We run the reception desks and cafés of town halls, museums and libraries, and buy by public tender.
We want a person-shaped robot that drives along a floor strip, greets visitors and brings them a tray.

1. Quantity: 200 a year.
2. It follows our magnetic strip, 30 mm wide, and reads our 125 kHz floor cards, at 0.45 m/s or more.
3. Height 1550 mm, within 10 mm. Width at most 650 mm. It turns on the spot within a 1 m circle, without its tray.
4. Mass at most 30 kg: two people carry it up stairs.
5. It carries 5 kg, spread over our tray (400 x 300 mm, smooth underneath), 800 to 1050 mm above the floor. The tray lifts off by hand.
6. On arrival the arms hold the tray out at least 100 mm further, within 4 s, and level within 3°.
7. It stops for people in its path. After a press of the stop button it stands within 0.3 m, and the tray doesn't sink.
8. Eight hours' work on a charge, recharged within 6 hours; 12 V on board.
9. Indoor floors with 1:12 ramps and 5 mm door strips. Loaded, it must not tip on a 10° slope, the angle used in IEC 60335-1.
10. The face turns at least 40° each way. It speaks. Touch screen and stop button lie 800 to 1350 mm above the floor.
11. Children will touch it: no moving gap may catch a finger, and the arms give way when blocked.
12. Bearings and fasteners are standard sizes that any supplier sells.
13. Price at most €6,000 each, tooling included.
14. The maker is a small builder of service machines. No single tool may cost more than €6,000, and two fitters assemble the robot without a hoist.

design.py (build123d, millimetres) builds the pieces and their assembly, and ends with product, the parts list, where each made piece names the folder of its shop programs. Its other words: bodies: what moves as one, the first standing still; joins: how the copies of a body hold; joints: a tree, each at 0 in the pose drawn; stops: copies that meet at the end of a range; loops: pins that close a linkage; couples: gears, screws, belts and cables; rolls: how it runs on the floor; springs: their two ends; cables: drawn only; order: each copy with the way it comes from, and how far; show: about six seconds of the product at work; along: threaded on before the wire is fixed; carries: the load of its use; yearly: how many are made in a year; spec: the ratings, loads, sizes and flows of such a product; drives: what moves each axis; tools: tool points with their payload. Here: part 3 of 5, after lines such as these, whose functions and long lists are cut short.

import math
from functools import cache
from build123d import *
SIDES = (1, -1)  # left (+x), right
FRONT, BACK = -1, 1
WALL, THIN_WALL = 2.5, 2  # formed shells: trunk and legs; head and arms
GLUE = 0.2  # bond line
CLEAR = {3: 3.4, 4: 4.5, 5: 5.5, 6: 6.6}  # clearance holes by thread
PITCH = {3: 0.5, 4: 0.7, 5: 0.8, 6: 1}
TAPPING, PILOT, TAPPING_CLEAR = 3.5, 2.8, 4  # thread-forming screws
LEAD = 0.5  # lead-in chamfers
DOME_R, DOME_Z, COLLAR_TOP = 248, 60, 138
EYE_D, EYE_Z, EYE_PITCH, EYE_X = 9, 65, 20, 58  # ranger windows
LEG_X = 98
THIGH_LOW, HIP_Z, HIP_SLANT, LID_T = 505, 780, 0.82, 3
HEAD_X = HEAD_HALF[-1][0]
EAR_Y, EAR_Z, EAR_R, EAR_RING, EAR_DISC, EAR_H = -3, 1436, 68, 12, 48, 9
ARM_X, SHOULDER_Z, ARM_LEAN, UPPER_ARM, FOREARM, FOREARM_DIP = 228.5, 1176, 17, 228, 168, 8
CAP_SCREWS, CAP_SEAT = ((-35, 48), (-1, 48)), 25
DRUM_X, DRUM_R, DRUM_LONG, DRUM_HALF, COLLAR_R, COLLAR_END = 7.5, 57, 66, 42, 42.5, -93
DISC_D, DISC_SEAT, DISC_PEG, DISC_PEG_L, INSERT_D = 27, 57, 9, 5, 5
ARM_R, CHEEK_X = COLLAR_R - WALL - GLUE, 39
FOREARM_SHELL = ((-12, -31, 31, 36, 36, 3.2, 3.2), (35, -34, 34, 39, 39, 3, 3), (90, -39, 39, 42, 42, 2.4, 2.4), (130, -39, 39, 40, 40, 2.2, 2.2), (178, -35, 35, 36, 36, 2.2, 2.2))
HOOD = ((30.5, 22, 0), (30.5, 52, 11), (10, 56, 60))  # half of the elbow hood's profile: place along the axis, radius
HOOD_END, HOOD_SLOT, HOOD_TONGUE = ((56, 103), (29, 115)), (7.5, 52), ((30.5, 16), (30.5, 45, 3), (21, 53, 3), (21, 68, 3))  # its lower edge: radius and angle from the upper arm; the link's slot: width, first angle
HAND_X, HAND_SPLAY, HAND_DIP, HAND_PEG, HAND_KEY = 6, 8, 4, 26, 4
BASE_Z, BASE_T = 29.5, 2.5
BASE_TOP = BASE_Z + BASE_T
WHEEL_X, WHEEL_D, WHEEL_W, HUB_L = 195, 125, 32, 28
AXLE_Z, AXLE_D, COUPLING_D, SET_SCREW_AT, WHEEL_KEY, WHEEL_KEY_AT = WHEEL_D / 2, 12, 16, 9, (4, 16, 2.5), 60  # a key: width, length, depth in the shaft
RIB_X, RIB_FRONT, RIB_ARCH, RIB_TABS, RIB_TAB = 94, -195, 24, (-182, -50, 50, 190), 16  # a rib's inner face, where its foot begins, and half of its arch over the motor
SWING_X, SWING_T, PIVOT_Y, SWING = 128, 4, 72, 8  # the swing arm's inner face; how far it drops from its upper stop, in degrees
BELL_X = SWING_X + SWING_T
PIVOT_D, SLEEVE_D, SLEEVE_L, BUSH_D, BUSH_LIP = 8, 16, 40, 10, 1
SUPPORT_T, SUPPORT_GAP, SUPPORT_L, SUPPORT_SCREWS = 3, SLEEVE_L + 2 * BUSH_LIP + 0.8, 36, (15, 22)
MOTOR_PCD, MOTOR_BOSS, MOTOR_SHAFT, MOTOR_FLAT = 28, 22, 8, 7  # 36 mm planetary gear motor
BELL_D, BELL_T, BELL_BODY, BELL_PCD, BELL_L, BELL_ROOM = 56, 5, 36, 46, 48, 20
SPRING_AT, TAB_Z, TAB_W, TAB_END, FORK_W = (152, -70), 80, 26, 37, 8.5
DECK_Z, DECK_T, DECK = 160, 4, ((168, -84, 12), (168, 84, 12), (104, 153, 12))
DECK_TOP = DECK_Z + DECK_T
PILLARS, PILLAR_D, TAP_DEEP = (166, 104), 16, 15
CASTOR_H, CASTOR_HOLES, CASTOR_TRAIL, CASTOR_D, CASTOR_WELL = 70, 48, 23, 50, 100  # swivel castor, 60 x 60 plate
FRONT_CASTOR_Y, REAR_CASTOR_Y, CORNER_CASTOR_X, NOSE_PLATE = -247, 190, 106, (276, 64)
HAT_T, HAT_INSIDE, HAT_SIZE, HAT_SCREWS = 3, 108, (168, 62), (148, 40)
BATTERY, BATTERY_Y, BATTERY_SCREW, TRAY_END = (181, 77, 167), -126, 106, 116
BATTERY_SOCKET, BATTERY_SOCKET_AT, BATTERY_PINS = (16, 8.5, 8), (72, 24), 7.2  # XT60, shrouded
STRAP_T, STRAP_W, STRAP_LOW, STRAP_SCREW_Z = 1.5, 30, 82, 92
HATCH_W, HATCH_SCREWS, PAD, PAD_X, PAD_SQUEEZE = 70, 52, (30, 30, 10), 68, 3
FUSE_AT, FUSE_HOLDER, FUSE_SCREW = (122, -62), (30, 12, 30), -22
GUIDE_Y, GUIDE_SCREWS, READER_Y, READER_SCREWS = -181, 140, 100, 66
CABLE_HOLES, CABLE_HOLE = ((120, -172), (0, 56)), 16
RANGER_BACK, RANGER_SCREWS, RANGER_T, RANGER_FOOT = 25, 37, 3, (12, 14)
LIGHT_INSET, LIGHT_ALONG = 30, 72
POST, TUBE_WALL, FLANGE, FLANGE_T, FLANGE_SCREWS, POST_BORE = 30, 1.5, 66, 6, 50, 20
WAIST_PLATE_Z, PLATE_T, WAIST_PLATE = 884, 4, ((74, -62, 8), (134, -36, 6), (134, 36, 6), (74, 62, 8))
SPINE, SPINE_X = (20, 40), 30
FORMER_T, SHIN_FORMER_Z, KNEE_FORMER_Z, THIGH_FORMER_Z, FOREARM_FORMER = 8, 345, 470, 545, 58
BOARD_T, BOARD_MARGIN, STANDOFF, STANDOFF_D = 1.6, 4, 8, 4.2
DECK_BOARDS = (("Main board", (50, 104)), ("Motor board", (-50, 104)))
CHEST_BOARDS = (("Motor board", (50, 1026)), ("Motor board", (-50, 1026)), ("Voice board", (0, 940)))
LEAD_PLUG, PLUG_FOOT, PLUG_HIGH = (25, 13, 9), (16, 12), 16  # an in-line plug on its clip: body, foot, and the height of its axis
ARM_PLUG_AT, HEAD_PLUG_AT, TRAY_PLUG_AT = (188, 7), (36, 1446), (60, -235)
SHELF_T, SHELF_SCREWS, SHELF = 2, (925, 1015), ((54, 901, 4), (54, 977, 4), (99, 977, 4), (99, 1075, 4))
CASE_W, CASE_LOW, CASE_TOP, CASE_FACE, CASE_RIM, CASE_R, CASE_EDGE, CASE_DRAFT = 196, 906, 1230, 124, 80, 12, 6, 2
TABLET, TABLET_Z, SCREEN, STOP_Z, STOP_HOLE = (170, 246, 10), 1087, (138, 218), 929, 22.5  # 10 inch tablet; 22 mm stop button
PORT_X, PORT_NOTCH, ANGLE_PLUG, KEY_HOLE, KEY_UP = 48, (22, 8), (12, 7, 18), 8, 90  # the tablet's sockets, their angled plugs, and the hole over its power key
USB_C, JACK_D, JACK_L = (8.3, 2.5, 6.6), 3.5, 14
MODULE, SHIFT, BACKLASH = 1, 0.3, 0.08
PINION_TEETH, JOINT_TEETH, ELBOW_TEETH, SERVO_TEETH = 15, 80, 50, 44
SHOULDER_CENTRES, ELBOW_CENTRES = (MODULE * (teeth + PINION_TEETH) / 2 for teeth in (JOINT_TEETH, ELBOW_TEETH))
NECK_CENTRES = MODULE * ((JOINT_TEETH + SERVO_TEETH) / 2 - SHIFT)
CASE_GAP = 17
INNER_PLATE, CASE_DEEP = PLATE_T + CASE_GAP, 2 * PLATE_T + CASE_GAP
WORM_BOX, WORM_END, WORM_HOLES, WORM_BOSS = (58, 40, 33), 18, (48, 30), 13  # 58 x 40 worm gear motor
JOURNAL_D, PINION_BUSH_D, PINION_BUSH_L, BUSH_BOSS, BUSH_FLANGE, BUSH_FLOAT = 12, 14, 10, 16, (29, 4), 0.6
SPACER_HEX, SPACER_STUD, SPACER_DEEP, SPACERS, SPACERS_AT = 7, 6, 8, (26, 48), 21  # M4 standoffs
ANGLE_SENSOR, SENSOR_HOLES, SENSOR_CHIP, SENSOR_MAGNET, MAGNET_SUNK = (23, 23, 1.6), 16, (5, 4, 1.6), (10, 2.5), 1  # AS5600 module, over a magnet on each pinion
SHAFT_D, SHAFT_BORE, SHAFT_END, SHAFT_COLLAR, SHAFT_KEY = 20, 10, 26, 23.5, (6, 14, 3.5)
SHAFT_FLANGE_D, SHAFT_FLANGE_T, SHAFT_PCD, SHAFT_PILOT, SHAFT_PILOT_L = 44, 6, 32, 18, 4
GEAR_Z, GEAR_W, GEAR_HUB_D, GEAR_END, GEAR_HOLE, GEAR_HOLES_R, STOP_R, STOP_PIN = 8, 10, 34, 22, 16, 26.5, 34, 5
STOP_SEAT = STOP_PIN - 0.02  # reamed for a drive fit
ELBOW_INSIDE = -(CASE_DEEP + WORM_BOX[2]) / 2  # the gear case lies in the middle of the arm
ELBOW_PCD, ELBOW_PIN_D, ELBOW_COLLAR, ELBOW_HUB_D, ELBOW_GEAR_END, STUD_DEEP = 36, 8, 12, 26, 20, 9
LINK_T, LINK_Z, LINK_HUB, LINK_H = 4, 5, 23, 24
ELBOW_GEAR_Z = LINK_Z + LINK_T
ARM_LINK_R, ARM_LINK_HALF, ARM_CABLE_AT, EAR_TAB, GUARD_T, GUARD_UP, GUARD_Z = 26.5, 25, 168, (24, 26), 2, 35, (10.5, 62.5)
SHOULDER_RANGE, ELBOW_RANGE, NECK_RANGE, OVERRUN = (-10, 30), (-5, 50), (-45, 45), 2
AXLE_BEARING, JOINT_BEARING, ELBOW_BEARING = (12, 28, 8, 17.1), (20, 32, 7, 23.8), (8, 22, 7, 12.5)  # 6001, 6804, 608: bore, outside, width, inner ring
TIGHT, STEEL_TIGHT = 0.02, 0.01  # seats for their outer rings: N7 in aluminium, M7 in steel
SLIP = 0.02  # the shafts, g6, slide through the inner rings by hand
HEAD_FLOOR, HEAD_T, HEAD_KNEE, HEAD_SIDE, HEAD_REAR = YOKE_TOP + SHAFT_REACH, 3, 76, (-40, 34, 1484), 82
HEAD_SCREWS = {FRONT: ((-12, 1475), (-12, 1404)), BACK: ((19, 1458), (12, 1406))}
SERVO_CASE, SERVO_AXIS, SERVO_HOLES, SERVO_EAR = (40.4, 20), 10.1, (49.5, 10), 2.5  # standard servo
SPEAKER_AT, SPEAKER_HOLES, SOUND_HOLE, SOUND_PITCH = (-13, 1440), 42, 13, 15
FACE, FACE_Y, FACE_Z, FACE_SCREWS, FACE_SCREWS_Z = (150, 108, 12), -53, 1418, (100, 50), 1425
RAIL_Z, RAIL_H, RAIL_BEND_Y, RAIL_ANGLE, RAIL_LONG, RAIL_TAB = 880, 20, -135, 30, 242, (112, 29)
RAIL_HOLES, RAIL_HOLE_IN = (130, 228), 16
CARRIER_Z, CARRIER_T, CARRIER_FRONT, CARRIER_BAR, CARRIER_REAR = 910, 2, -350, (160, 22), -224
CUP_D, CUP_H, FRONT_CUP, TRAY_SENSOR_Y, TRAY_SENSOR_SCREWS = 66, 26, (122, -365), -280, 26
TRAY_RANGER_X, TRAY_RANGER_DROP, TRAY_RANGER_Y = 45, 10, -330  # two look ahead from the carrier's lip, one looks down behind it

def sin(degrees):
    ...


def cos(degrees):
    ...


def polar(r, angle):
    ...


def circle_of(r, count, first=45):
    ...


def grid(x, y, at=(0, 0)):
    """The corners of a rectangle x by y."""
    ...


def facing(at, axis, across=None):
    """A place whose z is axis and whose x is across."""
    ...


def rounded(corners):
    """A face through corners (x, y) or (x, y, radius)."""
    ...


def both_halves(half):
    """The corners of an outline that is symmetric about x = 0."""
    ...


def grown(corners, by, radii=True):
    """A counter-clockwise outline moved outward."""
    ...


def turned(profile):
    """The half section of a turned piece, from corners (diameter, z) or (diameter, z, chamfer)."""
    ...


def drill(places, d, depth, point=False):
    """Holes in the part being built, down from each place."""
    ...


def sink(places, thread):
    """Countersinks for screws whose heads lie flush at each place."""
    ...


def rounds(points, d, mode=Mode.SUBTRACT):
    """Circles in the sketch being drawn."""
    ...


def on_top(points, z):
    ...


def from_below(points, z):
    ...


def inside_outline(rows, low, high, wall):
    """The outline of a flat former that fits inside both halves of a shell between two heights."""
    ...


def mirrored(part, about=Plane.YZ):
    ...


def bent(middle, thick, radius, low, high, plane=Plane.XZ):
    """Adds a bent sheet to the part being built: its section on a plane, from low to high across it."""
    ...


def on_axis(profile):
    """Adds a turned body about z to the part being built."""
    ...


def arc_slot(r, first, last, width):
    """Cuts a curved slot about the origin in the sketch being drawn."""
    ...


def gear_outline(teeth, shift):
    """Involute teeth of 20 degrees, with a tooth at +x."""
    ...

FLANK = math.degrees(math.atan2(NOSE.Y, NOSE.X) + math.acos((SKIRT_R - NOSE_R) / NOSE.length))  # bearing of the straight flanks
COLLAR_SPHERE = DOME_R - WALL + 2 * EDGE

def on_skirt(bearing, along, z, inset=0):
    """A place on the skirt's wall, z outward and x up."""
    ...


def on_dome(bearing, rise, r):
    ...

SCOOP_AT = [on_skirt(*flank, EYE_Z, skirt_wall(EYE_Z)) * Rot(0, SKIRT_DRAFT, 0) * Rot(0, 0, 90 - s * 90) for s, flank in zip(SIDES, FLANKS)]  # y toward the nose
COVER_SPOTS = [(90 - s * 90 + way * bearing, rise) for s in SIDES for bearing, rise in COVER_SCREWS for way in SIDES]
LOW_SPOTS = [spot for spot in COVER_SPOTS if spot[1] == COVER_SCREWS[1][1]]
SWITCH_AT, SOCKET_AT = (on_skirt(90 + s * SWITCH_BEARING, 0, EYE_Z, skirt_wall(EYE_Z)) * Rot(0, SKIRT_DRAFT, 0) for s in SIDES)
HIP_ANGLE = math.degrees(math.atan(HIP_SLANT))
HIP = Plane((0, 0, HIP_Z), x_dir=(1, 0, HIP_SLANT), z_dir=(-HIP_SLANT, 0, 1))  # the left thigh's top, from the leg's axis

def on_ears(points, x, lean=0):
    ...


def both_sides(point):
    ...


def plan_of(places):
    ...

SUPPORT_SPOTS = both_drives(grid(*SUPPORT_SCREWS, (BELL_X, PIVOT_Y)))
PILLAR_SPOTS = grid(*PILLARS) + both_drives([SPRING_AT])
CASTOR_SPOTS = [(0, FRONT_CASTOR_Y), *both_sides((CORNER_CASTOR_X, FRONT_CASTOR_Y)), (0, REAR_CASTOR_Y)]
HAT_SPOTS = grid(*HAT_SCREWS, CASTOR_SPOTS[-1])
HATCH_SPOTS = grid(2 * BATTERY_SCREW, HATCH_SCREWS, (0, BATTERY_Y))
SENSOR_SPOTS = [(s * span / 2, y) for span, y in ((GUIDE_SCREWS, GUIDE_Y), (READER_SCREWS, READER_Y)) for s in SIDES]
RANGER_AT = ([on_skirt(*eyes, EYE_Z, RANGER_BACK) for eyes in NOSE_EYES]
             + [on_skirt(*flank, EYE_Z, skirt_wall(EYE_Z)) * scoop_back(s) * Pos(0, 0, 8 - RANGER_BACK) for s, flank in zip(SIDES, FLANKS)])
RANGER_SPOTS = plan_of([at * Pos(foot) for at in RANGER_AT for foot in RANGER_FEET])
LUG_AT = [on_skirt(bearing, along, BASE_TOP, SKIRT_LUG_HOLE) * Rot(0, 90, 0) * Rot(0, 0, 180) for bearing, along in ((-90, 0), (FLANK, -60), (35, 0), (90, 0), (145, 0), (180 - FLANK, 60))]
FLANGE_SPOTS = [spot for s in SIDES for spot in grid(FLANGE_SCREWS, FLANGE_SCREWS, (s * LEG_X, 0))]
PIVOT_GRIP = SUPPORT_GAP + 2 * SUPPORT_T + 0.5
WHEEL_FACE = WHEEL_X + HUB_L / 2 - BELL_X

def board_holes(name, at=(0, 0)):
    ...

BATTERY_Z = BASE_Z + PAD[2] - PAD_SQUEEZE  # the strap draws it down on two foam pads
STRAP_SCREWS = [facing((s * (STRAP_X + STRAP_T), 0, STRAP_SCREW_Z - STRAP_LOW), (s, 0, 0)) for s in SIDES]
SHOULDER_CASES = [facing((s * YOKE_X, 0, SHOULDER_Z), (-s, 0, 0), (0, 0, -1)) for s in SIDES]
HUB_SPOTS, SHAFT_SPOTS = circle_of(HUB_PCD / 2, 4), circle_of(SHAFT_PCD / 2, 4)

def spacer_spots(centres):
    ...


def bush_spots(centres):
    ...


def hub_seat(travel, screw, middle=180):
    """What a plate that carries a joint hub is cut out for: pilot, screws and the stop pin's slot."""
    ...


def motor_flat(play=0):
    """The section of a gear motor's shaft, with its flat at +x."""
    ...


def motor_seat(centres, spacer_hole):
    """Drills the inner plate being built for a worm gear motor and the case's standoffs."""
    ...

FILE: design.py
def make_motor_plate():
    with BuildPart() as plate:
        with BuildSketch():
            with Locations((SHOULDER_CENTRES + WORM_BOX[0] / 2 - WORM_END, 0)):
                RectangleRounded(WORM_BOX[0] + 8, SPACERS[1] + 14, 6)
        extrude(amount=PLATE_T)
        motor_seat(SHOULDER_CENTRES, 4)
    return plate.part


SERVO_MIDDLE = (SERVO_AXIS - SERVO_CASE[0] / 2, NECK_CENTRES)
SPEAKER_SPOTS = grid(SPEAKER_HOLES, SPEAKER_HOLES, SPEAKER_AT)
FACE_SPOTS = grid(*FACE_SCREWS, (0, FACE_SCREWS_Z))
BRACKET_X = HEAD_X - THIN_WALL - 1.1  # inside the drafted sides


def make_head_bracket():
    """The outer plate of the neck's gear case, with two cheeks and a tab for the face."""
    front, rear, top = HEAD_SIDE
    floor, side, tab = HEAD_FLOOR + HEAD_T / 2, BRACKET_X - HEAD_T / 2, FACE_SCREWS[0] / 2 + 8
    with BuildPart() as bracket:
        bent(both_halves([(side, top), (side, floor + side - HEAD_KNEE), (HEAD_KNEE, floor)]), HEAD_T, HEAD_T + 1, -rear, -front)
        bent([(front + 1, floor), (FACE_Y + HEAD_T / 2, floor), (FACE_Y + HEAD_T / 2, FACE_SCREWS_Z + FACE_SCREWS[1] / 2 + 8)], HEAD_T, HEAD_T + 1, -tab, tab, Plane.YZ)
        fillet(bracket.edges().filter_by(Axis.X).group_by(Axis.Z)[-1], 10)
        extrude(Pos(0, 0, HEAD_FLOOR) * rounded(both_halves([(tab, rear - 1), (tab, HEAD_REAR, 14)])), amount=HEAD_T)
        extrude(Pos(0, 0, HEAD_FLOOR) * Rot(0, 0, 90) * hub_seat(NECK_RANGE[1] - NECK_RANGE[0], CLEAR[4]), amount=HEAD_T, mode=Mode.SUBTRACT)
        with Locations((*SERVO_MIDDLE, floor)):
            Box(SERVO_CASE[0] + 0.6, SERVO_CASE[1] + 0.6, HEAD_T, mode=Mode.SUBTRACT)
        drill(on_top(grid(*SERVO_HOLES, SERVO_MIDDLE), HEAD_FLOOR + HEAD_T), 4, HEAD_T)
        drill(on_ears([*HEAD_SCREWS[FRONT], *HEAD_SCREWS[BACK], *SPEAKER_SPOTS], BRACKET_X), 3, HEAD_T)
        drill(on_ears([SPEAKER_AT], BRACKET_X), SPEAKER_HOLES + 2, HEAD_T)
        drill([facing((x, FACE_Y, z), (0, -1, 0)) for x, z in FACE_SPOTS], CLEAR[3], HEAD_T)
        drill([facing((0, FACE_Y, FACE_Z), (0, -1, 0))], 50, HEAD_T)  # for the face's plug
    return bracket.part


# ---------------------------------------------------------------- elbows and carrier

ELBOW_Y, ELBOW_Z = UPPER_ARM * sin(ARM_LEAN), SHOULDER_Z - UPPER_ARM * cos(ARM_LEAN)
ELBOW_BENT = 90 - ARM_LEAN + FOREARM_DIP  # between upper arm and forearm
ELBOW_STOP = 180 - sum(ELBOW_RANGE) / 2  # the stop pin, from the upper arm
ELBOW_SPOTS = circle_of(ELBOW_PCD / 2, 4)
LINK_X = ARM_X + ELBOW_INSIDE + LINK_Z + LINK_T / 2
CAP_SCREW_UP = DRUM_X - ELBOW_INSIDE - INNER_PLATE
ARM_LINK_WIDE = SPACERS[1] / 2 + 7
HOOD_BACK = ARM_LINK_WIDE + GLUE / 2


def make_arm_link():
    """The upper arm, and the inner plate of the elbow's gear case; its two ears carry the shoulder's shells."""
    r, wide, ear = ARM_LINK_R, ARM_LINK_WIDE, DRUM_HALF - WALL - PLATE_T / 2
    half = [(-r, r, r), (GUARD_UP, r), (GUARD_UP + 1, wide, 2), (ELBOW_CENTRES + 42, wide, 10), (ELBOW_CENTRES + 70, ARM_LINK_HALF, 10), (UPPER_ARM + 24, ARM_LINK_HALF, 10)]
    with BuildPart() as link:
        extrude(rounded([*((x, -y, *rest) for x, y, *rest in half), *half[::-1]]), amount=PLATE_T)
        bent(both_halves([(ear, EAR_TAB[1]), (ear, PLATE_T / 2)]), PLATE_T, PLATE_T + 1, UPPER_ARM - EAR_TAB[0] / 2, UPPER_ARM + EAR_TAB[0] / 2, Plane.YZ)
        motor_seat(ELBOW_CENTRES, CLEAR[4])
        drill([Pos(0, 0, PLATE_T)], ELBOW_PIN_D, PLATE_T)
        drill([Pos(UPPER_ARM, 0, PLATE_T)], SHAFT_PILOT + 0.2, PLATE_T)
        drill([Pos(UPPER_ARM, 0, 0) * at for at in on_top(SHAFT_SPOTS, PLATE_T)], CLEAR[5], PLATE_T)
        drill([facing((UPPER_ARM, ear + PLATE_T, CAP_SCREW_UP), (0, 1, 0))], 4, 2 * (ear + PLATE_T))
        drill([Pos(ARM_CABLE_AT, 0, PLATE_T)], CABLE_HOLE, PLATE_T)
    return link.part


def make_elbow_plate():
    wide, end, travel = SPACERS[1] / 2 + 5.5, ELBOW_CENTRES + SPACERS_AT + SPACERS[0] / 2 + 6, ELBOW_RANGE[1] - ELBOW_RANGE[0]
    half = [(-25, 22, 20), (ELBOW_CENTRES + 4, wide, 10), (end, wide, 6)]
    with BuildPart() as plate:
        with BuildSketch():
            add(rounded([*((x, -y, r) for x, y, r in half), *half[::-1]]))
            rounds([(0, 0)], ELBOW_PIN_D)
            rounds([(ELBOW_CENTRES, 0)], BUSH_BOSS + BUSH_FLOAT)
            rounds(bush_spots(ELBOW_CENTRES), 3)
            rounds(spacer_spots(ELBOW_CENTRES), 4)
            arc_slot(ELBOW_PCD / 2, 180 - travel / 2 - OVERRUN, 180 + travel / 2 + OVERRUN, STOP_PIN + 1)
        extrude(amount=PLATE_T)
    return plate.part


PIN_REACH = CHEEK_X + GLUE / 2 - DISC_PEG_L  # from the arm's middle to each disc's peg


def make_elbow_pin():
    """Runs right across the arm; the discs that hold the upper arm's shells screw on to its ends."""
    low, high = (s * PIN_REACH - ELBOW_INSIDE for s in (-1, 1))
    tight, slip = ELBOW_PIN_D + 0.05, ELBOW_PIN_D - SLIP
    with BuildPart() as pin:
        on_axis([(0, low), (slip, low, LEAD), (slip, 0), (tight, 0), (tight, PLATE_T), (ELBOW_COLLAR, PLATE_T), (ELBOW_COLLAR, LINK_Z), (slip, LINK_Z), (slip, high, LEAD), (0, high)])
        ends = [Pos(0, 0, high), *from_below([(0, 0)], low)]
        drill(ends, 4, STUD_DEEP)
        drill(ends, 4 - PITCH[4], STUD_DEEP + 2, True)
    return pin.part


def make_elbow_ring():
    """One lies between the bearings' inner rings, and one between them and the arm link."""
    with BuildPart() as ring:
        on_axis([(ELBOW_PIN_D + 0.2, ELBOW_GEAR_END), (ELBOW_COLLAR, ELBOW_GEAR_END), (ELBOW_COLLAR, INNER_PLATE), (ELBOW_PIN_D + 0.2, INNER_PLATE)])
    return ring.part


def elbow_gear_bore():
    """Two bearing seats, and the hub that centres the forearm link."""
    seat, wide = ELBOW_BEARING[1] - STEEL_TIGHT, ELBOW_BEARING[2]
    return [(seat, ELBOW_GEAR_END, 0.3), (seat, ELBOW_GEAR_END - wide), (seat - 2, ELBOW_GEAR_END - wide), (seat - 2, LINK_Z + wide), (seat, LINK_Z + wide), (seat, LINK_Z, 0.3), (ELBOW_HUB_D, LINK_Z, 0.3), (ELBOW_HUB_D, ELBOW_GEAR_Z)]


def make_elbow_gear():
    with BuildPart() as gear:
        with BuildSketch(Plane.XY.offset(ELBOW_GEAR_Z)):
            add(gear_outline(ELBOW_TEETH, -SHIFT))
            rounds([(0, 0)], ELBOW_HUB_D + 1)
        extrude(amount=ELBOW_GEAR_END - ELBOW_GEAR_Z)
        on_axis([(ELBOW_HUB_D + 2, ELBOW_GEAR_Z), (ELBOW_HUB_D + 2, ELBOW_GEAR_END), *elbow_gear_bore()])
        drill(on_top(ELBOW_SPOTS, ELBOW_GEAR_END), 3, ELBOW_GEAR_END - ELBOW_GEAR_Z)
        drill([Pos(ELBOW_PCD / 2, 0, ELBOW_GEAR_END)], STOP_SEAT, ELBOW_GEAR_END - ELBOW_GEAR_Z)
    return gear.part


def make_elbow_guard():
    """Goes round the gear, behind and under the hood."""
    r = ARM_LINK_R + GLUE
    outer, inner = ([(GUARD_UP, a), (-a, a, a), (-a, -a, a), (GUARD_UP, -a)] for a in (r + GUARD_T, r))
    with BuildPart() as guard:
        extrude(Pos(0, 0, GUARD_Z[0]) * rounded(outer + inner[::-1]), amount=GUARD_Z[1] - GUARD_Z[0])
    return guard.part


def hood_section(wall):
    return Plane.XZ * rounded([(r, z, corner) for z, r, corner in grown(both_halves(HOOD), -wall)])


def hood_body(wall):
    """Turned about the elbow's axis, so that the forearm's rim keeps its distance; z from the arm's middle."""
    outer, inner = (Vector(polar(*corner)) for corner in HOOD_END)
    return Solid.revolve(hood_section(wall), 135, Axis.Z).split(Plane(outer, z_dir=(outer - inner).cross(Vector(0, 0, 1))).offset(-wall))


@cache
def make_left_elbow_hood():
    """The grey piece in the elbow's gap. The forearm's rim slides over it, too close for a finger, and its tongue shuts the upper arm's notch; x up the arm, y ahead."""
    (wide, start), link, saddle = HOOD_SLOT, ELBOW_INSIDE + LINK_Z + LINK_T + 0.5, ELBOW_INSIDE + INNER_PLATE + PLATE_T / 2
    foot = ARM_LINK_R + GUARD_T + 1.5 * GLUE
    behind = rounded([(-foot, -foot), (70, -foot), (70, HOOD_BACK), (GUARD_UP - 2, HOOD_BACK), (GUARD_UP - 4, foot), (-foot, foot, foot)])
    with BuildPart() as hood:
        add(hood_body(0))
        extrude(Plane.ZX.offset(HOOD_BACK) * rounded(both_halves(HOOD_TONGUE)), amount=THIN_WALL, dir=(0, 1, 0))
        add(hood_body(THIN_WALL), mode=Mode.SUBTRACT)
        web = hood_section(THIN_WALL / 2).split(Plane.XY.offset(link + 1))
        extrude(web.rotate(Axis.Z, 90), amount=THIN_WALL)  # it stands on the guard
        extrude(behind, amount=CHEEK_X, both=True, mode=Mode.SUBTRACT)
        with Locations(*((ELBOW_CENTRES + SPACERS_AT, HOOD_BACK, saddle + s * (PLATE_T + THIN_WALL + GLUE) / 2) for s in SIDES)):
            Box(14, 6, THIN_WALL, align=(Align.CENTER, Align.MAX, Align.CENTER))  # astride the arm link
        with Locations(Rot(0, 0, start) * Pos(0, 0, link)):
            Box(60, 60, wide, align=(Align.MIN, Align.MIN, Align.MAX), mode=Mode.SUBTRACT)
    return hood.part


def make_right_elbow_hood():
    return mirrored(make_left_elbow_hood(), Plane.XZ)


def on_forearm(along, up):
    """A point of the forearm as (y, z), from the elbow."""
    return -along * cos(FOREARM_DIP) - up * sin(FOREARM_DIP), up * cos(FOREARM_DIP) - along * sin(FOREARM_DIP)


def on_rail(along, inward=0):
    """A point of the left rail's slanted part as (x, y)."""
    return LINK_X - along * sin(RAIL_ANGLE) - inward * cos(RAIL_ANGLE), RAIL_BEND_Y - along * cos(RAIL_ANGLE) + inward * sin(RAIL_ANGLE)


REAR_CUP, THUMB_SCREW = (on_rail(along, RAIL_HOLE_IN) for along in RAIL_HOLES)
ELBOW_GEAR_AT = facing((LINK_X - LINK_T / 2, ELBOW_Y, ELBOW_Z), (1, 0, 0), (0, -sin(ARM_LEAN + ELBOW_STOP), cos(ARM_LEAN + ELBOW_STOP)))
LINK_DROP = 10  # at the wrist the link lies below the forearm's middle
WIRE_AT, WIRE_NOTCH = (-3, ARM_X - LINK_X + 5.5), 3  # the tray sensor's lead is laid into notches beside the link

@cache
def make_left_forearm_link():
    """Runs through the forearm, drops under the hand, and goes on as the carrier's rail."""
    low, high, leg = RAIL_Z - ELBOW_Z, RAIL_Z + RAIL_H - ELBOW_Z, on_forearm(FOREARM + 6, -LINK_DROP - LINK_H / 2)
    knee, end = on_forearm(FOREARM + 26, LINK_H / 2 - LINK_DROP), RAIL_BEND_Y - ELBOW_Y + 4
    outline = [on_forearm(0, 15), on_forearm(FOREARM_FORMER + FORMER_T, 15), (*knee, 12), (knee[0], high, 3), (end, high), (end, low), (leg[0] + 3, low, 14), (leg[0] + 3, leg[1], 2),
               on_forearm(FOREARM - FORMER_T, -LINK_DROP - LINK_H / 2), on_forearm(FOREARM_FORMER + FORMER_T, -15), on_forearm(0, -15)]
    tab = Plane((*on_rail(0), CARRIER_Z), x_dir=(-cos(RAIL_ANGLE), sin(RAIL_ANGLE), 0), z_dir=(sin(RAIL_ANGLE), cos(RAIL_ANGLE), 0))
    with BuildPart() as link:
        with BuildSketch(Plane((LINK_X - LINK_T / 2, ELBOW_Y, ELBOW_Z), x_dir=(0, 1, 0), z_dir=(1, 0, 0))):
            add(rounded(outline))
            Circle(LINK_HUB)
            rounds([(0, 0)], ELBOW_HUB_D + 0.3)
        extrude(amount=LINK_T)
        bent([(LINK_X, RAIL_BEND_Y + 5), (LINK_X, RAIL_BEND_Y), on_rail(RAIL_LONG)], LINK_T, LINK_T + 1, RAIL_Z, RAIL_Z + RAIL_H, Plane.XY)
        bent([(0, RAIL_Z - CARRIER_Z), (0, -LINK_T / 2), (RAIL_TAB[1], -LINK_T / 2)], LINK_T, LINK_T + 1, -RAIL_LONG, -RAIL_TAB[0], tab)
        drill([Pos(*REAR_CUP, CARRIER_Z)], CLEAR[6], LINK_T)
        drill([Pos(*THUMB_SCREW, CARRIER_Z)], CLEAR[5], LINK_T)
        drill([ELBOW_GEAR_AT * at for at in on_top(ELBOW_SPOTS, LINK_T)], CLEAR[3], LINK_T)
        sink([ELBOW_GEAR_AT * at for at in from_below(ELBOW_SPOTS, 0)], 3)
        drill([ELBOW_GEAR_AT * Pos(ELBOW_PCD / 2, 0, LINK_T)], STOP_PIN, LINK_T)
    return link.part


def make_right_forearm_link():
    return mirrored(make_left_forearm_link())


def forearm_disc(along, top):
    """Fits inside the forearm, and slides down over the link to its top edge; x up, y inward."""
    with BuildSketch() as disc:
        add(inside_outline(FOREARM_SHELL, along, along + FORMER_T, THIN_WALL))
        with Locations((top, ARM_X - LINK_X)):
            Rectangle(80, LINK_T + GLUE, align=(Align.MAX, Align.CENTER), mode=Mode.SUBTRACT)
        with Locations((WIRE_AT[0], WIRE_AT[1] + 10)):
            SlotCenterToCenter(20, WIRE_NOTCH, 90, mode=Mode.SUBTRACT)
    return disc.sketch


def make_forearm_former():
    with BuildPart() as former:
        with BuildSketch():
            add(forearm_disc(FOREARM_FORMER, 15 + GLUE / 2))
            rounds([(0, -4)], 34)
        extrude(amount=FORMER_T)
    return former.part


def make_wrist_plate():
    with BuildPart() as plate:
        with BuildSketch():
            add(forearm_disc(FOREARM - FORMER_T, 6))
            rounds([(0, -HAND_X)], HAND_PEG + 2 * GLUE)
            with Locations((HAND_PEG / 2, -HAND_X)):
                Rectangle(HAND_KEY + 2 * GLUE, HAND_KEY + 2 * GLUE, mode=Mode.SUBTRACT)
        extrude(amount=FORMER_T)
    return plate.part


TRAY_RANGER_AT = [*(facing((s * TRAY_RANGER_X, CARRIER_FRONT, CARRIER_Z - TRAY_RANGER_DROP), (0, -1, 0), (1, 0, 0)) for s in SIDES), facing((0, TRAY_RANGER_Y, CARRIER_Z), (0, 0, -1), (1, 0, 0))]


def make_carrier():
    bar, root = CARRIER_BAR[0] / 2, CARRIER_FRONT + 2 * CARRIER_T
    half = [(bar, root), (bar, root + 4, 2), (bar + 6, root + 4, 2), (FRONT_CUP[0] - 16, FRONT_CUP[1] - 16, 12), (FRONT_CUP[0] + 16, FRONT_CUP[1] - 16, 14), (REAR_CUP[0] + 16, CARRIER_REAR, 14)]
    with BuildPart() as carrier:
        with BuildSketch(Plane.XY.offset(CARRIER_Z)):
            add(rounded(both_halves(half)))
            add([rounded([(s * 26, -322, 6), (s * 54, -322, 6), (s * 98, -246, 6), (s * 26, -246, 6)]) for s in SIDES], mode=Mode.SUBTRACT)
            rounds(both_sides(REAR_CUP) + both_sides(FRONT_CUP), CLEAR[6])
            rounds(both_sides(THUMB_SCREW), CLEAR[5])
            rounds([(0, TRAY_SENSOR_Y)], 12)
            rounds(both_sides((TRAY_SENSOR_SCREWS / 2, TRAY_SENSOR_Y)), CLEAR[3])
        extrude(amount=CARRIER_T)
        top = CARRIER_Z + CARRIER_T / 2
        bent([(root + 1, top), (CARRIER_FRONT + CARRIER_T / 2, top), (CARRIER_FRONT + CARRIER_T / 2, CARRIER_Z + CARRIER_T - CARRIER_BAR[1])], CARRIER_T, CARRIER_T, -bar, bar, Plane.YZ)
        drill([at * hole for at in TRAY_RANGER_AT for hole in on_top(both_sides((RANGER_SCREWS / 2, 0)), 0)], 3, CARRIER_T)
    return carrier.part


# ---------------------------------------------------------------- standard parts

HEADS = {"ISO4762": {3: (5.5, 3), 4: (7, 4), 5: (8.5, 5), 6: (10, 6)}, "ISO7380": {3: (5.7, 1.65), 4: (7.6, 2.2), 5: (9.5, 2.75), 6: (10.5, 3.3)},
         "ISO10642": {3: (6.72, 1.86), 4: (8.96, 2.48)}, "ISO7045": {3: (5.6, 2.4)}, "TAPPING": {TAPPING: (6.6, 2.9)}}


def hexagon(across, low, high, mode=Mode.ADD):
    extrude(Pos(0, 0, low) * rounded(circle_of(across / 2 / cos(30), 6, 0)), amount=high - low, mode=mode)


@cache
def make_screw(name):
    """A screw by its standard's name, such as ISO4762 M4x12."""
    kind, size = name.split()
    d, long = (float(v) for v in size.lstrip("M").split("x"))
    head, high = HEADS[kind][d] if kind in HEADS else (d, 0)
    tip = [(0, -long), (0.7, -long), (d, 0.8 * d - long)] if kind == "TAPPING" else [(0, -long), (d, -long, 0.12 * d)]
    top = {"ISO4762": [(d, 0), (head, 0), (head, high, 0.08 * d), (0, high)], "ISO10642": [(d, -high), (head, 0), (0, 0)], **dict.fromkeys(("ISO4026", "ROD"), [(d, 0), (0, 0)]),
           "ISO7380": [(d, 0), (head, 0), (head, 0.2 * high), (0.82 * head, 0.7 * high), (0.55 * head, high), (0, high)]}.get(kind, [(d, 0), (head, 0), (head, 0.55 * high), (0.68 * head, high), (0, high)])
    with BuildPart() as screw:
        on_axis(tip + top)
        if kind in ("ISO7045", "TAPPING"):
            with Locations((0, 0, high), Pos(0, 0, high) * Rot(0, 0, 90)):
                Box(d, 0.25 * d, high, mode=Mode.SUBTRACT)
        elif kind != "ROD":
            hexagon({"ISO4762": 0.8, "ISO4026": 0.5}.get(kind, 0.6) * d, top[-1][1] - 0.4 * d, top[-1][1], Mode.SUBTRACT)
    return screw.part


def make_nut(d, across, high, collar=0):
    with BuildPart() as nut:
        hexagon(across, 0, high)
        if collar:
            on_axis([(0, high), (0.94 * across, high), (0.8 * across, high + collar), (0, high + collar)])
        drill([Pos(0, 0, high + collar)], d, high + collar)
    return nut.part


def make_ring(bore, outside, high):
    with BuildPart() as ring:
        on_axis([(bore, 0), (outside, 0), (outside, high), (bore, high)])
    return ring.part


def make_inner_ring(bearing):
    bore, _, wide, land = bearing
    with BuildPart() as ring:
        on_axis([(bore, 0, 0.3), (land, 0), (land, wide), (bore, wide, 0.3)])
    return ring.part


def make_outer_ring(bearing):
    _, outside, wide, land = bearing
    with BuildPart() as ring:
        on_axis([(land + 0.6, 0), (outside, 0, 0.3), (outside, wide, 0.3), (land + 0.6, wide)])
    return ring.part


def make_flanged_bush():
    with BuildPart() as bush:
        on_axis([(PIVOT_D + 0.04, -9), (BUSH_D, -9, 0.3), (BUSH_D, 0), (15, 0), (15, BUSH_LIP), (PIVOT_D + 0.04, BUSH_LIP)])
    return bush.part


def make_snap_bush(hole, grip, nose=2):
    """Lines a cable's hole; its head lies on z = 0."""
    with BuildPart() as bush:
        on_axis([(hole - 2.2, 1.2, 0.4), (hole + 3, 1.2, 0.4), (hole + 3, 0), (hole - 0.1, 0), (hole - 0.1, -grip - 0.1), (hole + 0.7, -grip - 0.1), (hole - 0.6, -grip - nose), (hole - 2.2, -grip - nose)])
    return bush.part


def make_key(key):
    """It lies in its keyway along z; its floor is at x = 0."""
    with BuildPart() as bar:
        with BuildSketch(Plane((0, 0, 0), x_dir=(0, 0, 1), z_dir=(1, 0, 0))):
            SlotOverall(key[1], key[0])
        extrude(amount=key[0])
    return bar.part


def make_dowel():
    with BuildPart() as dowel:
        on_axis([(0, 0), (STOP_PIN + 0.01, 0, 0.4), (STOP_PIN + 0.01, 16, 0.4), (0, 16)])  # m6
    return dowel.part


def make_clip(groove, outside, thick, gap):
    with BuildPart() as clip:
        with BuildSketch():
            Circle(outside / 2)
            Circle(groove / 2, mode=Mode.SUBTRACT)
            Rectangle(outside, gap, align=(Align.MAX, Align.CENTER), mode=Mode.SUBTRACT)
        extrude(amount=thick)
    return clip.part


def make_joint_circlip():
    inner, wide, lug, gap = (SHAFT_D - 1) / 2, 2.6, 4, 3.6
    with BuildPart() as clip:
        with BuildSketch() as flat:
            with Locations((0, 0.2 * wide)):
                Circle(inner + 0.8 * wide)
            with Locations(*both_sides(((gap + lug) / 2, -0.6 * inner))):
                Rectangle(lug, inner + lug, align=(Align.CENTER, Align.MAX))
            Circle(inner + lug, mode=Mode.INTERSECT)
            Circle(inner, mode=Mode.SUBTRACT)
            Rectangle(gap, inner + 2 * lug, align=(Align.CENTER, Align.MAX), mode=Mode.SUBTRACT)
            fillet(flat.vertices(), 0.15 * wide)
            rounds(both_sides(((gap + lug) / 2, -10.85)), 2)  # for the pliers
        extrude(amount=1.2)
    return clip.part


def make_cap_standoff():
    with BuildPart() as standoff:
        hexagon(5.5, -CAP_SEAT, CAP_SEAT)
        drill([Pos(0, 0, CAP_SEAT), *from_below([(0, 0)], -CAP_SEAT)], 3, 8)
    return standoff.part


def make_case_spacer():
    """Its stud points to -z."""
    with BuildPart() as standoff:
        hexagon(SPACER_HEX, 0, CASE_GAP)
        on_axis([(0, 0), (4, 0), (4, -SPACER_STUD, 0.4), (0, -SPACER_STUD)])
        drill([Pos(0, 0, CASE_GAP)], 4, SPACER_DEEP)
    return standoff.part


def make_screw_cap():
    """It presses over a pan head."""
    with BuildPart() as cap:
        on_axis([(6.6, 0), (13, 0), (12.4, 1.8), (9.5, 3.4), (5, 4.1), (0, 4.2), (0, 3), (6.6, 3)])
    return cap.part


def make_knurled_nut():
    with BuildPart() as nut:
        on_axis([(6, 0), (12, 0), (12, 7.8), (24, 7.8, LEAD), (24, 13.8, LEAD), (6, 13.8)])
    return nut.part


def make_star_knob():
    with BuildPart() as knob:
        with BuildSketch(Plane.XY.offset(8)) as star:
            Circle(12.5)
            rounds(circle_of(14, 7), 7.5)
            fillet(star.vertices(), 1.5)
        extrude(amount=8)
        on_axis([(0, -16), (5, -16, LEAD), (5, 0), (12, 0), (12, 8), (0, 8)])
    return knob.part


def make_suction_cup():
    with BuildPart() as cup:
        on_axis([(0, -18), (6, -18, LEAD), (6, 0), (20, 0), (20, 13), (34, 17), (54, 21.5), (CUP_D, CUP_H - 1), (CUP_D - 2, CUP_H), (48, 23), (24, 20), (0, 19.5)])
    return cup.part


def block(size, radius, holes=(), d=0):
    """A boxed unit on z = 0, with holes through it."""
    with BuildPart() as unit:
        with BuildSketch():
            RectangleRounded(size[0], size[1], radius)
            if holes:
                rounds(holes, d)
        extrude(amount=size[2])
    return unit.part


GUIDE, READER, TRAY_SENSOR, LIGHT_BAR = (160, 24, 12), (78, 50, 12), (34, 20, 10), (150, 10, 4)


def make_guide_sensor():
    return block(GUIDE, 2, both_sides((GUIDE_SCREWS / 2, 0)), CLEAR[3])


def make_card_reader():
    return block(READER, 4, both_sides((READER_SCREWS / 2, 0)), CLEAR[3])


def make_tray_sensor():
    return block(TRAY_SENSOR, 2, both_sides((TRAY_SENSOR_SCREWS / 2, 0)), 3.2)


def make_light_bar():
    return block(LIGHT_BAR, 1)


PORTS = [facing((x, -TABLET[1] / 2, TABLET[2] / 2), (0, -1, 0), (1, 0, 0)) for x, _ in both_sides((PORT_X, 0))]  # USB-C and headphone socket


def make_tablet():
    with BuildPart() as tablet:
        add(block(TABLET, 10))
        add(PORTS[0] * Pos(0, 0, -USB_C[2] - 0.1) * block((USB_C[0] + 0.1, USB_C[1] + 0.1, USB_C[2] + 0.1), 1.2), mode=Mode.SUBTRACT)
        drill(PORTS[1:], JACK_D + 0.1, JACK_L + 0.1)
    return tablet.part


def angled_plug(tongue):
    """The end of a lead that leaves the tablet's edge along y."""
    wide, thick, long = ANGLE_PLUG
    with BuildPart() as plug:
        add(Pos(0, (long - TABLET[2]) / 2 + 1) * block((wide, long, thick), 2))
        add(tongue)
    return plug.part


def make_data_plug():
    return angled_plug(Pos(0, 0, -USB_C[2]) * block(USB_C, 1.2))


def make_sound_plug():
    return angled_plug(Solid.make_cylinder(JACK_D / 2, JACK_L, Plane.XY.offset(-JACK_L)))


def make_lead_plug():
    """Both halves, plugged together along x, on their clip."""
    with BuildPart() as plug:
        add(block((*PLUG_FOOT, 2), 1))
        add(block((8, 4, PLUG_HIGH), 1))
        add(Pos(0, 0, PLUG_HIGH - LEAD_PLUG[2] / 2) * block(LEAD_PLUG, 1))
    return plug.part


def make_face_panel():
    with BuildPart() as panel:
        add(block(FACE, 4))
        drill(from_below([(x, z - FACE_Z) for x, z in FACE_SPOTS], 0), 3, 7)
    return panel.part


def make_battery():
    with BuildPart() as battery:
        Box(*BATTERY, align=(Align.CENTER, Align.CENTER, Align.MIN))
        fillet(battery.edges(), 3)
        add(Pos(*BATTERY_SOCKET_AT, BATTERY[2]) * block(BATTERY_SOCKET, 2))
    return battery.part


def make_battery_pad():
    return block(PAD, 1)


def make_fuse_holder():
    with BuildPart() as holder:
        add(block(FUSE_HOLDER, 2))
        add(Pos(FUSE_SCREW + 2, 0) * block((16, FUSE_HOLDER[1] - 2, 2), 2, [(-2, 0)], CLEAR[3]))
    return holder.part


def make_magnet(d, high):
    with BuildPart() as magnet:
        on_axis([(0, 0), (d, 0, 0.2), (d, high, 0.2), (0, high)])
    return magnet.part


def make_angle_sensor():
    """Its chip faces the magnet, along +z."""
    with BuildPart() as sensor:
        add(Pos(0, 0, -ANGLE_SENSOR[2]) * block(ANGLE_SENSOR, 2, bush_spots(0), 3 + BUSH_FLOAT))
        add(block(SENSOR_CHIP, 0.3))
    return sensor.part


def make_disc_insert():
    with BuildPart() as insert:
        on_axis([(4, 0), (INSERT_D, 0), (INSERT_D, -DISC_PEG_L), (4, -DISC_PEG_L)])
    return insert.part


def make_ranger():
    with BuildPart() as ranger:
        with BuildSketch():
            SlotOverall(RANGER_SCREWS + 7.5, 7.5)
            rounds(both_sides((RANGER_SCREWS / 2, 0)), 3.2)
        extrude(amount=1.5)
        add(block((29.5, 13, 11.5), 1))
        with BuildSketch():
            rounds(both_sides((EYE_PITCH / 2, 0)), 7, Mode.ADD)
        extrude(amount=13.5)
    return ranger.part


def make_speaker():
    with BuildPart() as speaker:
        extrude(rounded([(x, y, 5) for x, y in both_halves([(26, -26), (26, 26)])]), amount=-2)
        on_axis([(0, -2), (46, -2), (36, -20), (40, -20), (40, -34, LEAD), (0, -34)])
        revolve(turned([(0, 0), (43, 0), (16, -12), (0, -9)]), Axis.Z, mode=Mode.SUBTRACT)
        drill(on_top(grid(SPEAKER_HOLES, SPEAKER_HOLES), 0), CLEAR[3], 2)
    return speaker.part


def make_wheel():
    r, half = WHEEL_D, WHEEL_W / 2
    rim = [(r - 24, -half), (r, -half, 3), (r, half, 3), (r - 24, half)]
    with BuildPart() as wheel:
        on_axis([(AXLE_D, -HUB_L / 2), (28, -HUB_L / 2), (30, -3), (r - 28, -3), *rim, (r - 28, 3), (30, 3), (28, HUB_L / 2), (AXLE_D, HUB_L / 2)])
        Box(AXLE_D / 2 + 1.8, WHEEL_KEY[0], HUB_L, align=(Align.MIN, Align.CENTER, Align.CENTER), mode=Mode.SUBTRACT)
    return wheel.part


CASTOR_AXLE = facing((-CASTOR_TRAIL, 0, CASTOR_D / 2 - CASTOR_H), (0, 1, 0))


def make_castor_plate():
    with BuildPart() as plate:
        add(Pos(0, 0, -2) * block((60, 60, 2), 5, grid(CASTOR_HOLES, CASTOR_HOLES), 6.2))
        on_axis([(0, -2), (37, -2), (29, -5.9), (8, -5.9), (8, -12.2), (11.6, -12.2), (7, -14), (0, -14)])  # upper race and king pin
    return plate.part


def make_castor_fork():
    axle = (-CASTOR_TRAIL, CASTOR_D / 2 - CASTOR_H)
    with BuildPart() as fork:
        bent(both_halves([(13.5, -60), (13.5, -11)]), 2, 3, -40, 40, Plane.YZ)
        extrude(Plane.XZ * rounded([(20, -9), (-20, -9), (axle[0] - 9, axle[1] - 8, 7), (axle[0] + 4, axle[1] - 8, 7), (20, -18)]), amount=20, both=True, mode=Mode.INTERSECT)
        on_axis([(0, -10), (40, -10), (37, -6), (0, -6)])  # lower race
        drill([Pos(0, 0, -6)], 8.2, 6)
        add(CASTOR_AXLE * Solid.revolve(turned([(0, -18), (10, -18), (10, -14.5), (6, -14.5), (6, 14.5), (10, 14.5), (10, 18), (0, 18)]), 360, Axis.Z))
    return fork.part


def make_castor_wheel():
    with BuildPart() as wheel:
        on_axis([(6.2, -12.3), (15, -12.3), (15, -4), (33, -4), (33, -10), (CASTOR_D, -10, 3), (CASTOR_D, 10, 3), (33, 10), (33, 4), (15, 4), (15, 12.3), (6.2, 12.3)])
    return wheel.part


MOTOR_LONG, MOTOR_SPOTS = 110.5, circle_of(MOTOR_PCD / 2, 4)


def make_wheel_motor():
    """Gearbox, motor and encoder."""
    with BuildPart() as motor:
        on_axis([(0, -MOTOR_LONG), (32, -MOTOR_LONG, 1), (32, -96.5), (35.8, -96.5, 1), (35.8, -39.5), (36, -39.5), (36, 0, 0.4), (MOTOR_BOSS, 0), (MOTOR_BOSS, 2.5), (8.2, 2.5), (8.2, -7), (0, -7)])
        drill(on_top(MOTOR_SPOTS, 0), 3, 7)
    return motor.part


def make_motor_shaft(low, out, flat):
    with BuildPart() as shaft:
        on_axis([(0, low), (MOTOR_SHAFT, low), (MOTOR_SHAFT, out - flat), (0, out - flat)])
        extrude(Pos(0, 0, out - flat) * motor_flat(), amount=flat)
    return shaft.part


WORM_CAN, WORM_SPOTS = 66, grid(*WORM_HOLES, (WORM_END - WORM_BOX[0] / 2, 0))


def make_worm_motor():
    """Gearbox, motor and encoder."""
    with BuildPart() as motor:
        add(Pos(WORM_END - WORM_BOX[0] / 2, 0, -WORM_BOX[2]) * block(WORM_BOX, 3))
        on_axis([(0, 0), (WORM_BOSS, 0), (WORM_BOSS, 1), (0, 1)])
        can = turned([(0, 0), (31.5, 0), (31.5, 52, 1), (28, 52), (28, WORM_CAN, 1), (0, WORM_CAN)])
        add(facing((WORM_END - WORM_BOX[0], 0, -WORM_BOX[2] / 2), (-1, 0, 0)) * Solid.revolve(can, 360, Axis.Z))
        drill([Pos(0, 0, 1)], MOTOR_SHAFT + 0.1, WORM_BOX[2])
        drill(on_top(WORM_SPOTS, 0), 4, 7)
    return motor.part


SERVO_COLLAR, SERVO_TOP, SPLINE = 11.6, 15.4, 5.9


def make_servo():
    middle = (SERVO_MIDDLE[0], 0)
    with BuildPart() as case:
        add(Pos(*middle, -26.7) * block((*SERVO_CASE, 36.7), 1))
        add(Pos(*middle) * block((54.5, SERVO_CASE[1], SERVO_EAR), 1.5, grid(*SERVO_HOLES), 4.4))
        on_axis([(0, 10), (13, 10), (13, SERVO_COLLAR), (0, SERVO_COLLAR)])
        drill([Pos(0, 0, SERVO_COLLAR)], SPLINE + 0.2, 2)
    return case.part


def make_servo_output():
    with BuildPart() as output:
        on_axis([(0, SERVO_COLLAR - 2), (SPLINE, SERVO_COLLAR - 2), (SPLINE, SERVO_TOP), (3, SERVO_TOP), (3, SERVO_TOP - 5), (0, SERVO_TOP - 5)])
    return output.part


def make_servo_gear():
    with BuildPart() as gear:
        extrude(Pos(0, 0, SERVO_COLLAR + 0.5) * gear_outline(SERVO_TEETH, 0), amount=SERVO_TOP - SERVO_COLLAR + 1.5)
        drill([Pos(0, 0, SERVO_TOP)], SPLINE, 5)
        drill([Pos(0, 0, SERVO_TOP + 2)], 3.2, 2)
    return gear.part


def make_stop_body():
    with BuildPart() as body:
        on_axis([(0, -13), (22, -13), (22, 0), (29.5, 0), (29.5, 11, 1), (18.3, 11), (18.3, 5), (0, 5)])
    return body.part


def make_stop_head():
    with BuildPart() as head:
        revolve(Plane.XZ * rounded([(0, 10), (9, 10), (9, 20), (20, 20, 1.5), (20, 39, 9.5), (0, 39)]), Axis.Z)
    return head.part


def make_stop_contacts():
    with BuildPart() as contacts:
        add([Pos(0, 0, -19) * block((29.5, 29.5, 6), 2), Pos(0, 0, -47) * block((20, 38, 28), 1)])
    return contacts.part


def make_switch_body():
    with BuildPart() as body:
        on_axis([(0, -14), (19.7, -14), (19.7, 0), (23, 0), (23, 2, 0.8), (17, 2), (17, -3), (0, -3)])
        for s in SIDES:  # sprung wings
            extrude(Plane.XZ * rounded([(s * 9, -13), (s * 10.6, -WALL - 0.7), (s * 9, -WALL)]), amount=2, both=True)
        with Locations((0, -3.5, -18), (0, 3.5, -18)):
            Box(4.8, 0.8, 8)
    return body.part


def make_switch_rocker():
    with BuildPart() as rocker:
        on_axis([(0, -3), (16.6, -3), (16.6, 6), (0, 6)])
        split(bisect_by=Plane((0, 0, 3), z_dir=(0, -sin(10), cos(10))), keep=Keep.BOTTOM)
    return rocker.part


def make_socket():
    with BuildPart() as socket:
        on_axis([(0, -7.5), (16, -7.5), (16, -2.5), (19, -2.5), (19, 0), (16, 0), (16, 11.5, 0.4), (13.2, 11.5), (13.2, 1), (0, 1)])
        with Locations((-3.8, 0, -1), (3.8, 0, -1)):
            Cylinder(1, 22)
    return socket.part


# ---------------------------------------------------------------- where the copies stand: the left ones first, then the right ones, then the neck's

HERE, OVER = Location(), Rot(180, 0, 0)


def within(frames, *places):
    """Each of places in each of frames."""
    return [frame * place for frame in frames for place in places]


def up(z):
    return Pos(0, 0, z)


def meshing(gear_angle, gear_teeth, teeth):
    """The turn at which a pinion on the case's x meshes with its gear."""
    return Rot(0, 0, 180 + (180 - gear_angle * gear_teeth) / teeth)


DRIVES = [HERE, Rot(0, 0, 180)]
AXLES = within(DRIVES, facing((SWING_X, 0, AXLE_Z), (1, 0, 0), (0, 0, 1)))
BELLS = within(AXLES, up(SWING_T))
PIVOTS = within(BELLS, Pos(0, -PIVOT_Y, 0))
CASTORS = [Pos(x, y, CASTOR_H) * Rot(0, 0, -90) for x, y in CASTOR_SPOTS]
LEGS = [Pos(s * LEG_X, 0, 0) for s in SIDES]
HIPS = [LEGS[0] * Location(HIP), LEGS[1] * up(HIP_Z) * Rot(0, HIP_ANGLE, 0) * up(LID_T) * Rot(0, 180, 0)]
COVER_AT = [on_dome(*spot, DOME_R) for spot in COVER_SPOTS]
STRAP_AT = Pos(0, BATTERY_Y, STRAP_LOW)
DECK_BOARD_AT = [Pos(x, y, DECK_TOP + STANDOFF) for _, (x, y) in DECK_BOARDS]
CHEST_BOARD_AT = [facing((x, SPINE[1] / 2 + SHELF_T + STANDOFF, z), (0, 1, 0), (-1, 0, 0)) for _, (x, z) in CHEST_BOARDS]
DECK_HOLES, CHEST_HOLES = ([at * Pos(*hole) for at, (name, _) in zip(places, boards) for hole in board_holes(name)] for places, boards in ((DECK_BOARD_AT, DECK_BOARDS), (CHEST_BOARD_AT, CHEST_BOARDS)))
TABLET_AT = facing((0, CASE_FACE - WALL, TABLET_Z), (0, -1, 0), (1, 0, 0))
STOP_AT = facing((0, CASE_FACE, STOP_Z), (0, 1, 0), (0, 0, 1))

NECK_CASE = up(HEAD_FLOOR) * Rot(0, 0, 90)
JOINT_CASES, JOINT_ANGLES = [*SHOULDER_CASES, NECK_CASE], [*(180 - s * ARM_LEAN for s in SIDES), 180]
JOINT_GEARS = [case * Rot(0, 0, angle) for case, angle in zip(JOINT_CASES, JOINT_ANGLES)]
ELBOW_CASES = [facing((s * (ARM_X + ELBOW_INSIDE), ELBOW_Y, ELBOW_Z), (s, 0, 0), (0, -sin(ARM_LEAN), cos(ARM_LEAN))) for s in SIDES]
ELBOW_GEARS = [case * Rot(0, 0, s * ELBOW_STOP) for case, s in zip(ELBOW_CASES, SIDES)]
ARM_PLUGS = [ELBOW_CASES[k] * Pos(ARM_PLUG_AT[0], s * ARM_PLUG_AT[1], CASE_DEEP) for k, s in ((0, -1), (0, 1), (1, 1))]  # left elbow, tray sensor, right elbow
PINION_CASES = within(SHOULDER_CASES, Pos(SHOULDER_CENTRES, 0, 0)) + within(ELBOW_CASES, Pos(ELBOW_CENTRES, 0, 0))  # both shoulders, then both elbows
PINIONS = [case * turn for case, turn in zip(PINION_CASES, [meshing(a, JOINT_TEETH, PINION_TEETH) for a in JOINT_ANGLES[:2]] + [meshing(s * ELBOW_STOP, ELBOW_TEETH, PINION_TEETH) for s in SIDES])]
SERVO_AT = Pos(0, NECK_CENTRES, HEAD_FLOOR - SERVO_EAR)
SERVO_GEAR_AT = SERVO_AT * Rot(0, 0, 90) * meshing(180, JOINT_TEETH, SERVO_TEETH)
SPEAKERS = [facing((s * (BRACKET_X - HEAD_T), *SPEAKER_AT), (s, 0, 0), (0, s, 0)) for s in SIDES]
EARS = [facing((s * (HEAD_X + GLUE / 2), EAR_Y, EAR_Z), (s, 0, 0), (0, s, 0)) for s in SIDES]

ARMS = [Pos(s * ARM_X, 0, SHOULDER_Z) * Rot(ARM_LEAN, 0, 0) * Rot(0, 0, 90 - s * 90) for s in SIDES]
ELBOWS = within(ARMS, up(-UPPER_ARM))
CHEEKS = within(ELBOWS, *(facing((s * (CHEEK_X + GLUE / 2), 0, 0), (s, 0, 0)) for s in SIDES))
FOREARMS = [facing(elbow.position, (0, -cos(FOREARM_DIP), -sin(FOREARM_DIP)), (0, -sin(FOREARM_DIP), cos(FOREARM_DIP))) for elbow in ELBOWS]
FORMER_WAYS = [HERE, up(FORMER_T) * OVER]  # a right former is a left one turned over
CUP_SPOTS = both_sides(REAR_CUP) + both_sides(FRONT_CUP)


def on_caps(spots, y):
    return within(ARMS, *(facing((x, side * y, z), (0, side, 0)) for side in (FRONT, BACK) for x, z in spots))


AT = {
    **dict.fromkeys(("Skirt", "Dome", "Left side cover", "Right side cover", "Pelvis front", "Pelvis back", "Belt plate", "Chest", "Chest panel", "Back", "Tablet case", "Head bracket", "Head front", "Head back",
                     "Crown band front", "Crown band back", "Visor", "Left forearm link", "Right forearm link", "Carrier"), [HERE]),
    # chassis
    "Base plate": [up(BASE_Z)],
    "Base bush": on_top(CABLE_HOLES, BASE_TOP),
    "Base rib": [facing((s * (RIB_X + BASE_T / 2) - BASE_T / 2, 0, 0), (1, 0, 0), (0, 1, 0)) for s in SIDES],
    "Nose plate": [Pos(0, FRONT_CASTOR_Y, CASTOR_H)],
    "Castor bridge": [Pos(0, REAR_CASTOR_Y, BASE_TOP)],
    "Bridge screw": from_below(HAT_SPOTS, BASE_Z),
    "Bridge nut": on_top(HAT_SPOTS, BASE_TOP + HAT_T),
    "Castor plate": CASTORS,
    "Castor fork": CASTORS,
    "Castor wheel": within(CASTORS, CASTOR_AXLE),
    "Castor screw": within(CASTORS, *from_below(grid(CASTOR_HOLES, CASTOR_HOLES), -2)),
    "Castor nut": [castor * at for castor, t in zip(CASTORS, (BASE_T, BASE_T, BASE_T, HAT_T)) for at in on_top(grid(CASTOR_HOLES, CASTOR_HOLES), t)],
    "Pivot support": within(DRIVES, Pos(BELL_X, PIVOT_Y, BASE_TOP)),
    "Support screw": from_below(SUPPORT_SPOTS, BASE_Z),
    "Pivot pin": within(PIVOTS, OVER * up(-SUPPORT_GAP / 2 - SUPPORT_T)),
    "Pivot clip": within(PIVOTS, OVER * up(PIVOT_GRIP - SUPPORT_GAP / 2 - SUPPORT_T + 0.05)),
    "Swing arm": AXLES,
    "Pivot sleeve": within(PIVOTS, up(-SLEEVE_L / 2)),
    "Pivot bush": within(PIVOTS, up(SLEEVE_L / 2), OVER * up(SLEEVE_L / 2)),
    "Wheel motor": AXLES,
    "Wheel motor shaft": AXLES,
    "Wheel motor screw": within(AXLES, *on_top(MOTOR_SPOTS, SWING_T - 0.1)),
    "Axle bell": BELLS,
    "Bell screw": within(BELLS, *on_top(circle_of(BELL_PCD / 2, 4), BELL_T)),
    **dict.fromkeys(("Axle bearing inner ring", "Axle bearing outer ring"), within(BELLS, up(BELL_ROOM), up(BELL_L - AXLE_BEARING[2]))),
    "Axle": BELLS,
    "Axle spacer": within(BELLS, up(BELL_ROOM + AXLE_BEARING[2])),
    "Set screw": within(BELLS, facing((COUPLING_D / 2, 0, SET_SCREW_AT), (1, 0, 0))),
    "Wheel shim": within(BELLS, up(BELL_L)),
    "Wheel key": within(BELLS, Pos(AXLE_D / 2 - WHEEL_KEY[2], 0, WHEEL_KEY_AT)),
    "Wheel": within(BELLS, up(WHEEL_X - BELL_X)),
    "Wheel washer": within(BELLS, up(WHEEL_FACE)),
    "Wheel screw": within(BELLS, up(WHEEL_FACE + 1.2)),
    "Pillar": on_top(grid(*PILLARS), BASE_TOP),
    "Spring post": within(DRIVES, Pos(*SPRING_AT, BASE_TOP)),
    "Wheel spring": within(DRIVES, Pos(*SPRING_AT, TAB_Z)),
    "Pillar screw": from_below(PILLAR_SPOTS, BASE_Z),
    "Deck": [up(DECK_Z)],
    "Deck screw": on_top(PILLAR_SPOTS, DECK_TOP),
    "Battery tray": [Pos(0, BATTERY_Y, BASE_Z - STRAP_T)],
    "Battery": [Pos(0, BATTERY_Y, BATTERY_Z)],
    "Hatch screw": from_below(HATCH_SPOTS, BASE_Z - STRAP_T),
    "Battery strap": [STRAP_AT],
    "Battery pad": on_top(both_sides((PAD_X, BATTERY_Y)), BASE_Z),
    "Strap screw": within([STRAP_AT], *STRAP_SCREWS),
    "Fuse holder": [Pos(*FUSE_AT, DECK_TOP)],
    "Holder screw": [Pos(*FUSE_AT, DECK_TOP) * Pos(FUSE_SCREW, 0, 2)],
    "Guide sensor": [Pos(0, GUIDE_Y, BASE_Z - GUIDE[2])],
    "Card reader": [Pos(0, READER_Y, BASE_Z - READER[2])],
    "Sensor screw": from_below(SENSOR_SPOTS, BASE_Z - GUIDE[2]),
    "Light bar": [on_skirt(bearing, along, BASE_Z, LIGHT_INSET) * Rot(0, -90, 0) * Rot(0, 0, 90) for bearing, along in ((FLANK, -LIGHT_ALONG), (180 - FLANK, LIGHT_ALONG), (45, 0), (135, 0))],

    "Ranger bracket": RANGER_AT,
    "Ranger": RANGER_AT,
    "Ranger screw": within(RANGER_AT, *on_top(both_sides((RANGER_SCREWS / 2, 0)), 1.5)),
    "Bracket screw": on_top(RANGER_SPOTS, BASE_TOP + RANGER_T),
    # skirt and dome
    "Skirt lug": LUG_AT,
    "Flank scoop": SCOOP_AT,
    "Skirt screw": from_below(plan_of(LUG_AT), BASE_Z),
    "Power switch": [SWITCH_AT * up(0.05)],
    "Power switch rocker": [SWITCH_AT * up(0.05)],
    "Charge socket": [SOCKET_AT * up(-WALL - 0.2)],
    "Charge socket nut": [SOCKET_AT],
    "Cover lug": [on_dome(*spot, (COLLAR_SPHERE if spot in LOW_SPOTS else DOME_R) - WALL - GLUE / 2) for spot in COVER_SPOTS],
    "Cover screw": COVER_AT,
    "Screw cap": COVER_AT,
    # legs and trunk
    "Post": within(LEGS, up(DECK_TOP + FLANGE_T)),
    "Post flange": within(LEGS, up(DECK_TOP), up(WAIST_PLATE_Z - FLANGE_T)),
    "Foot screw": from_below(FLANGE_SPOTS, DECK_Z),
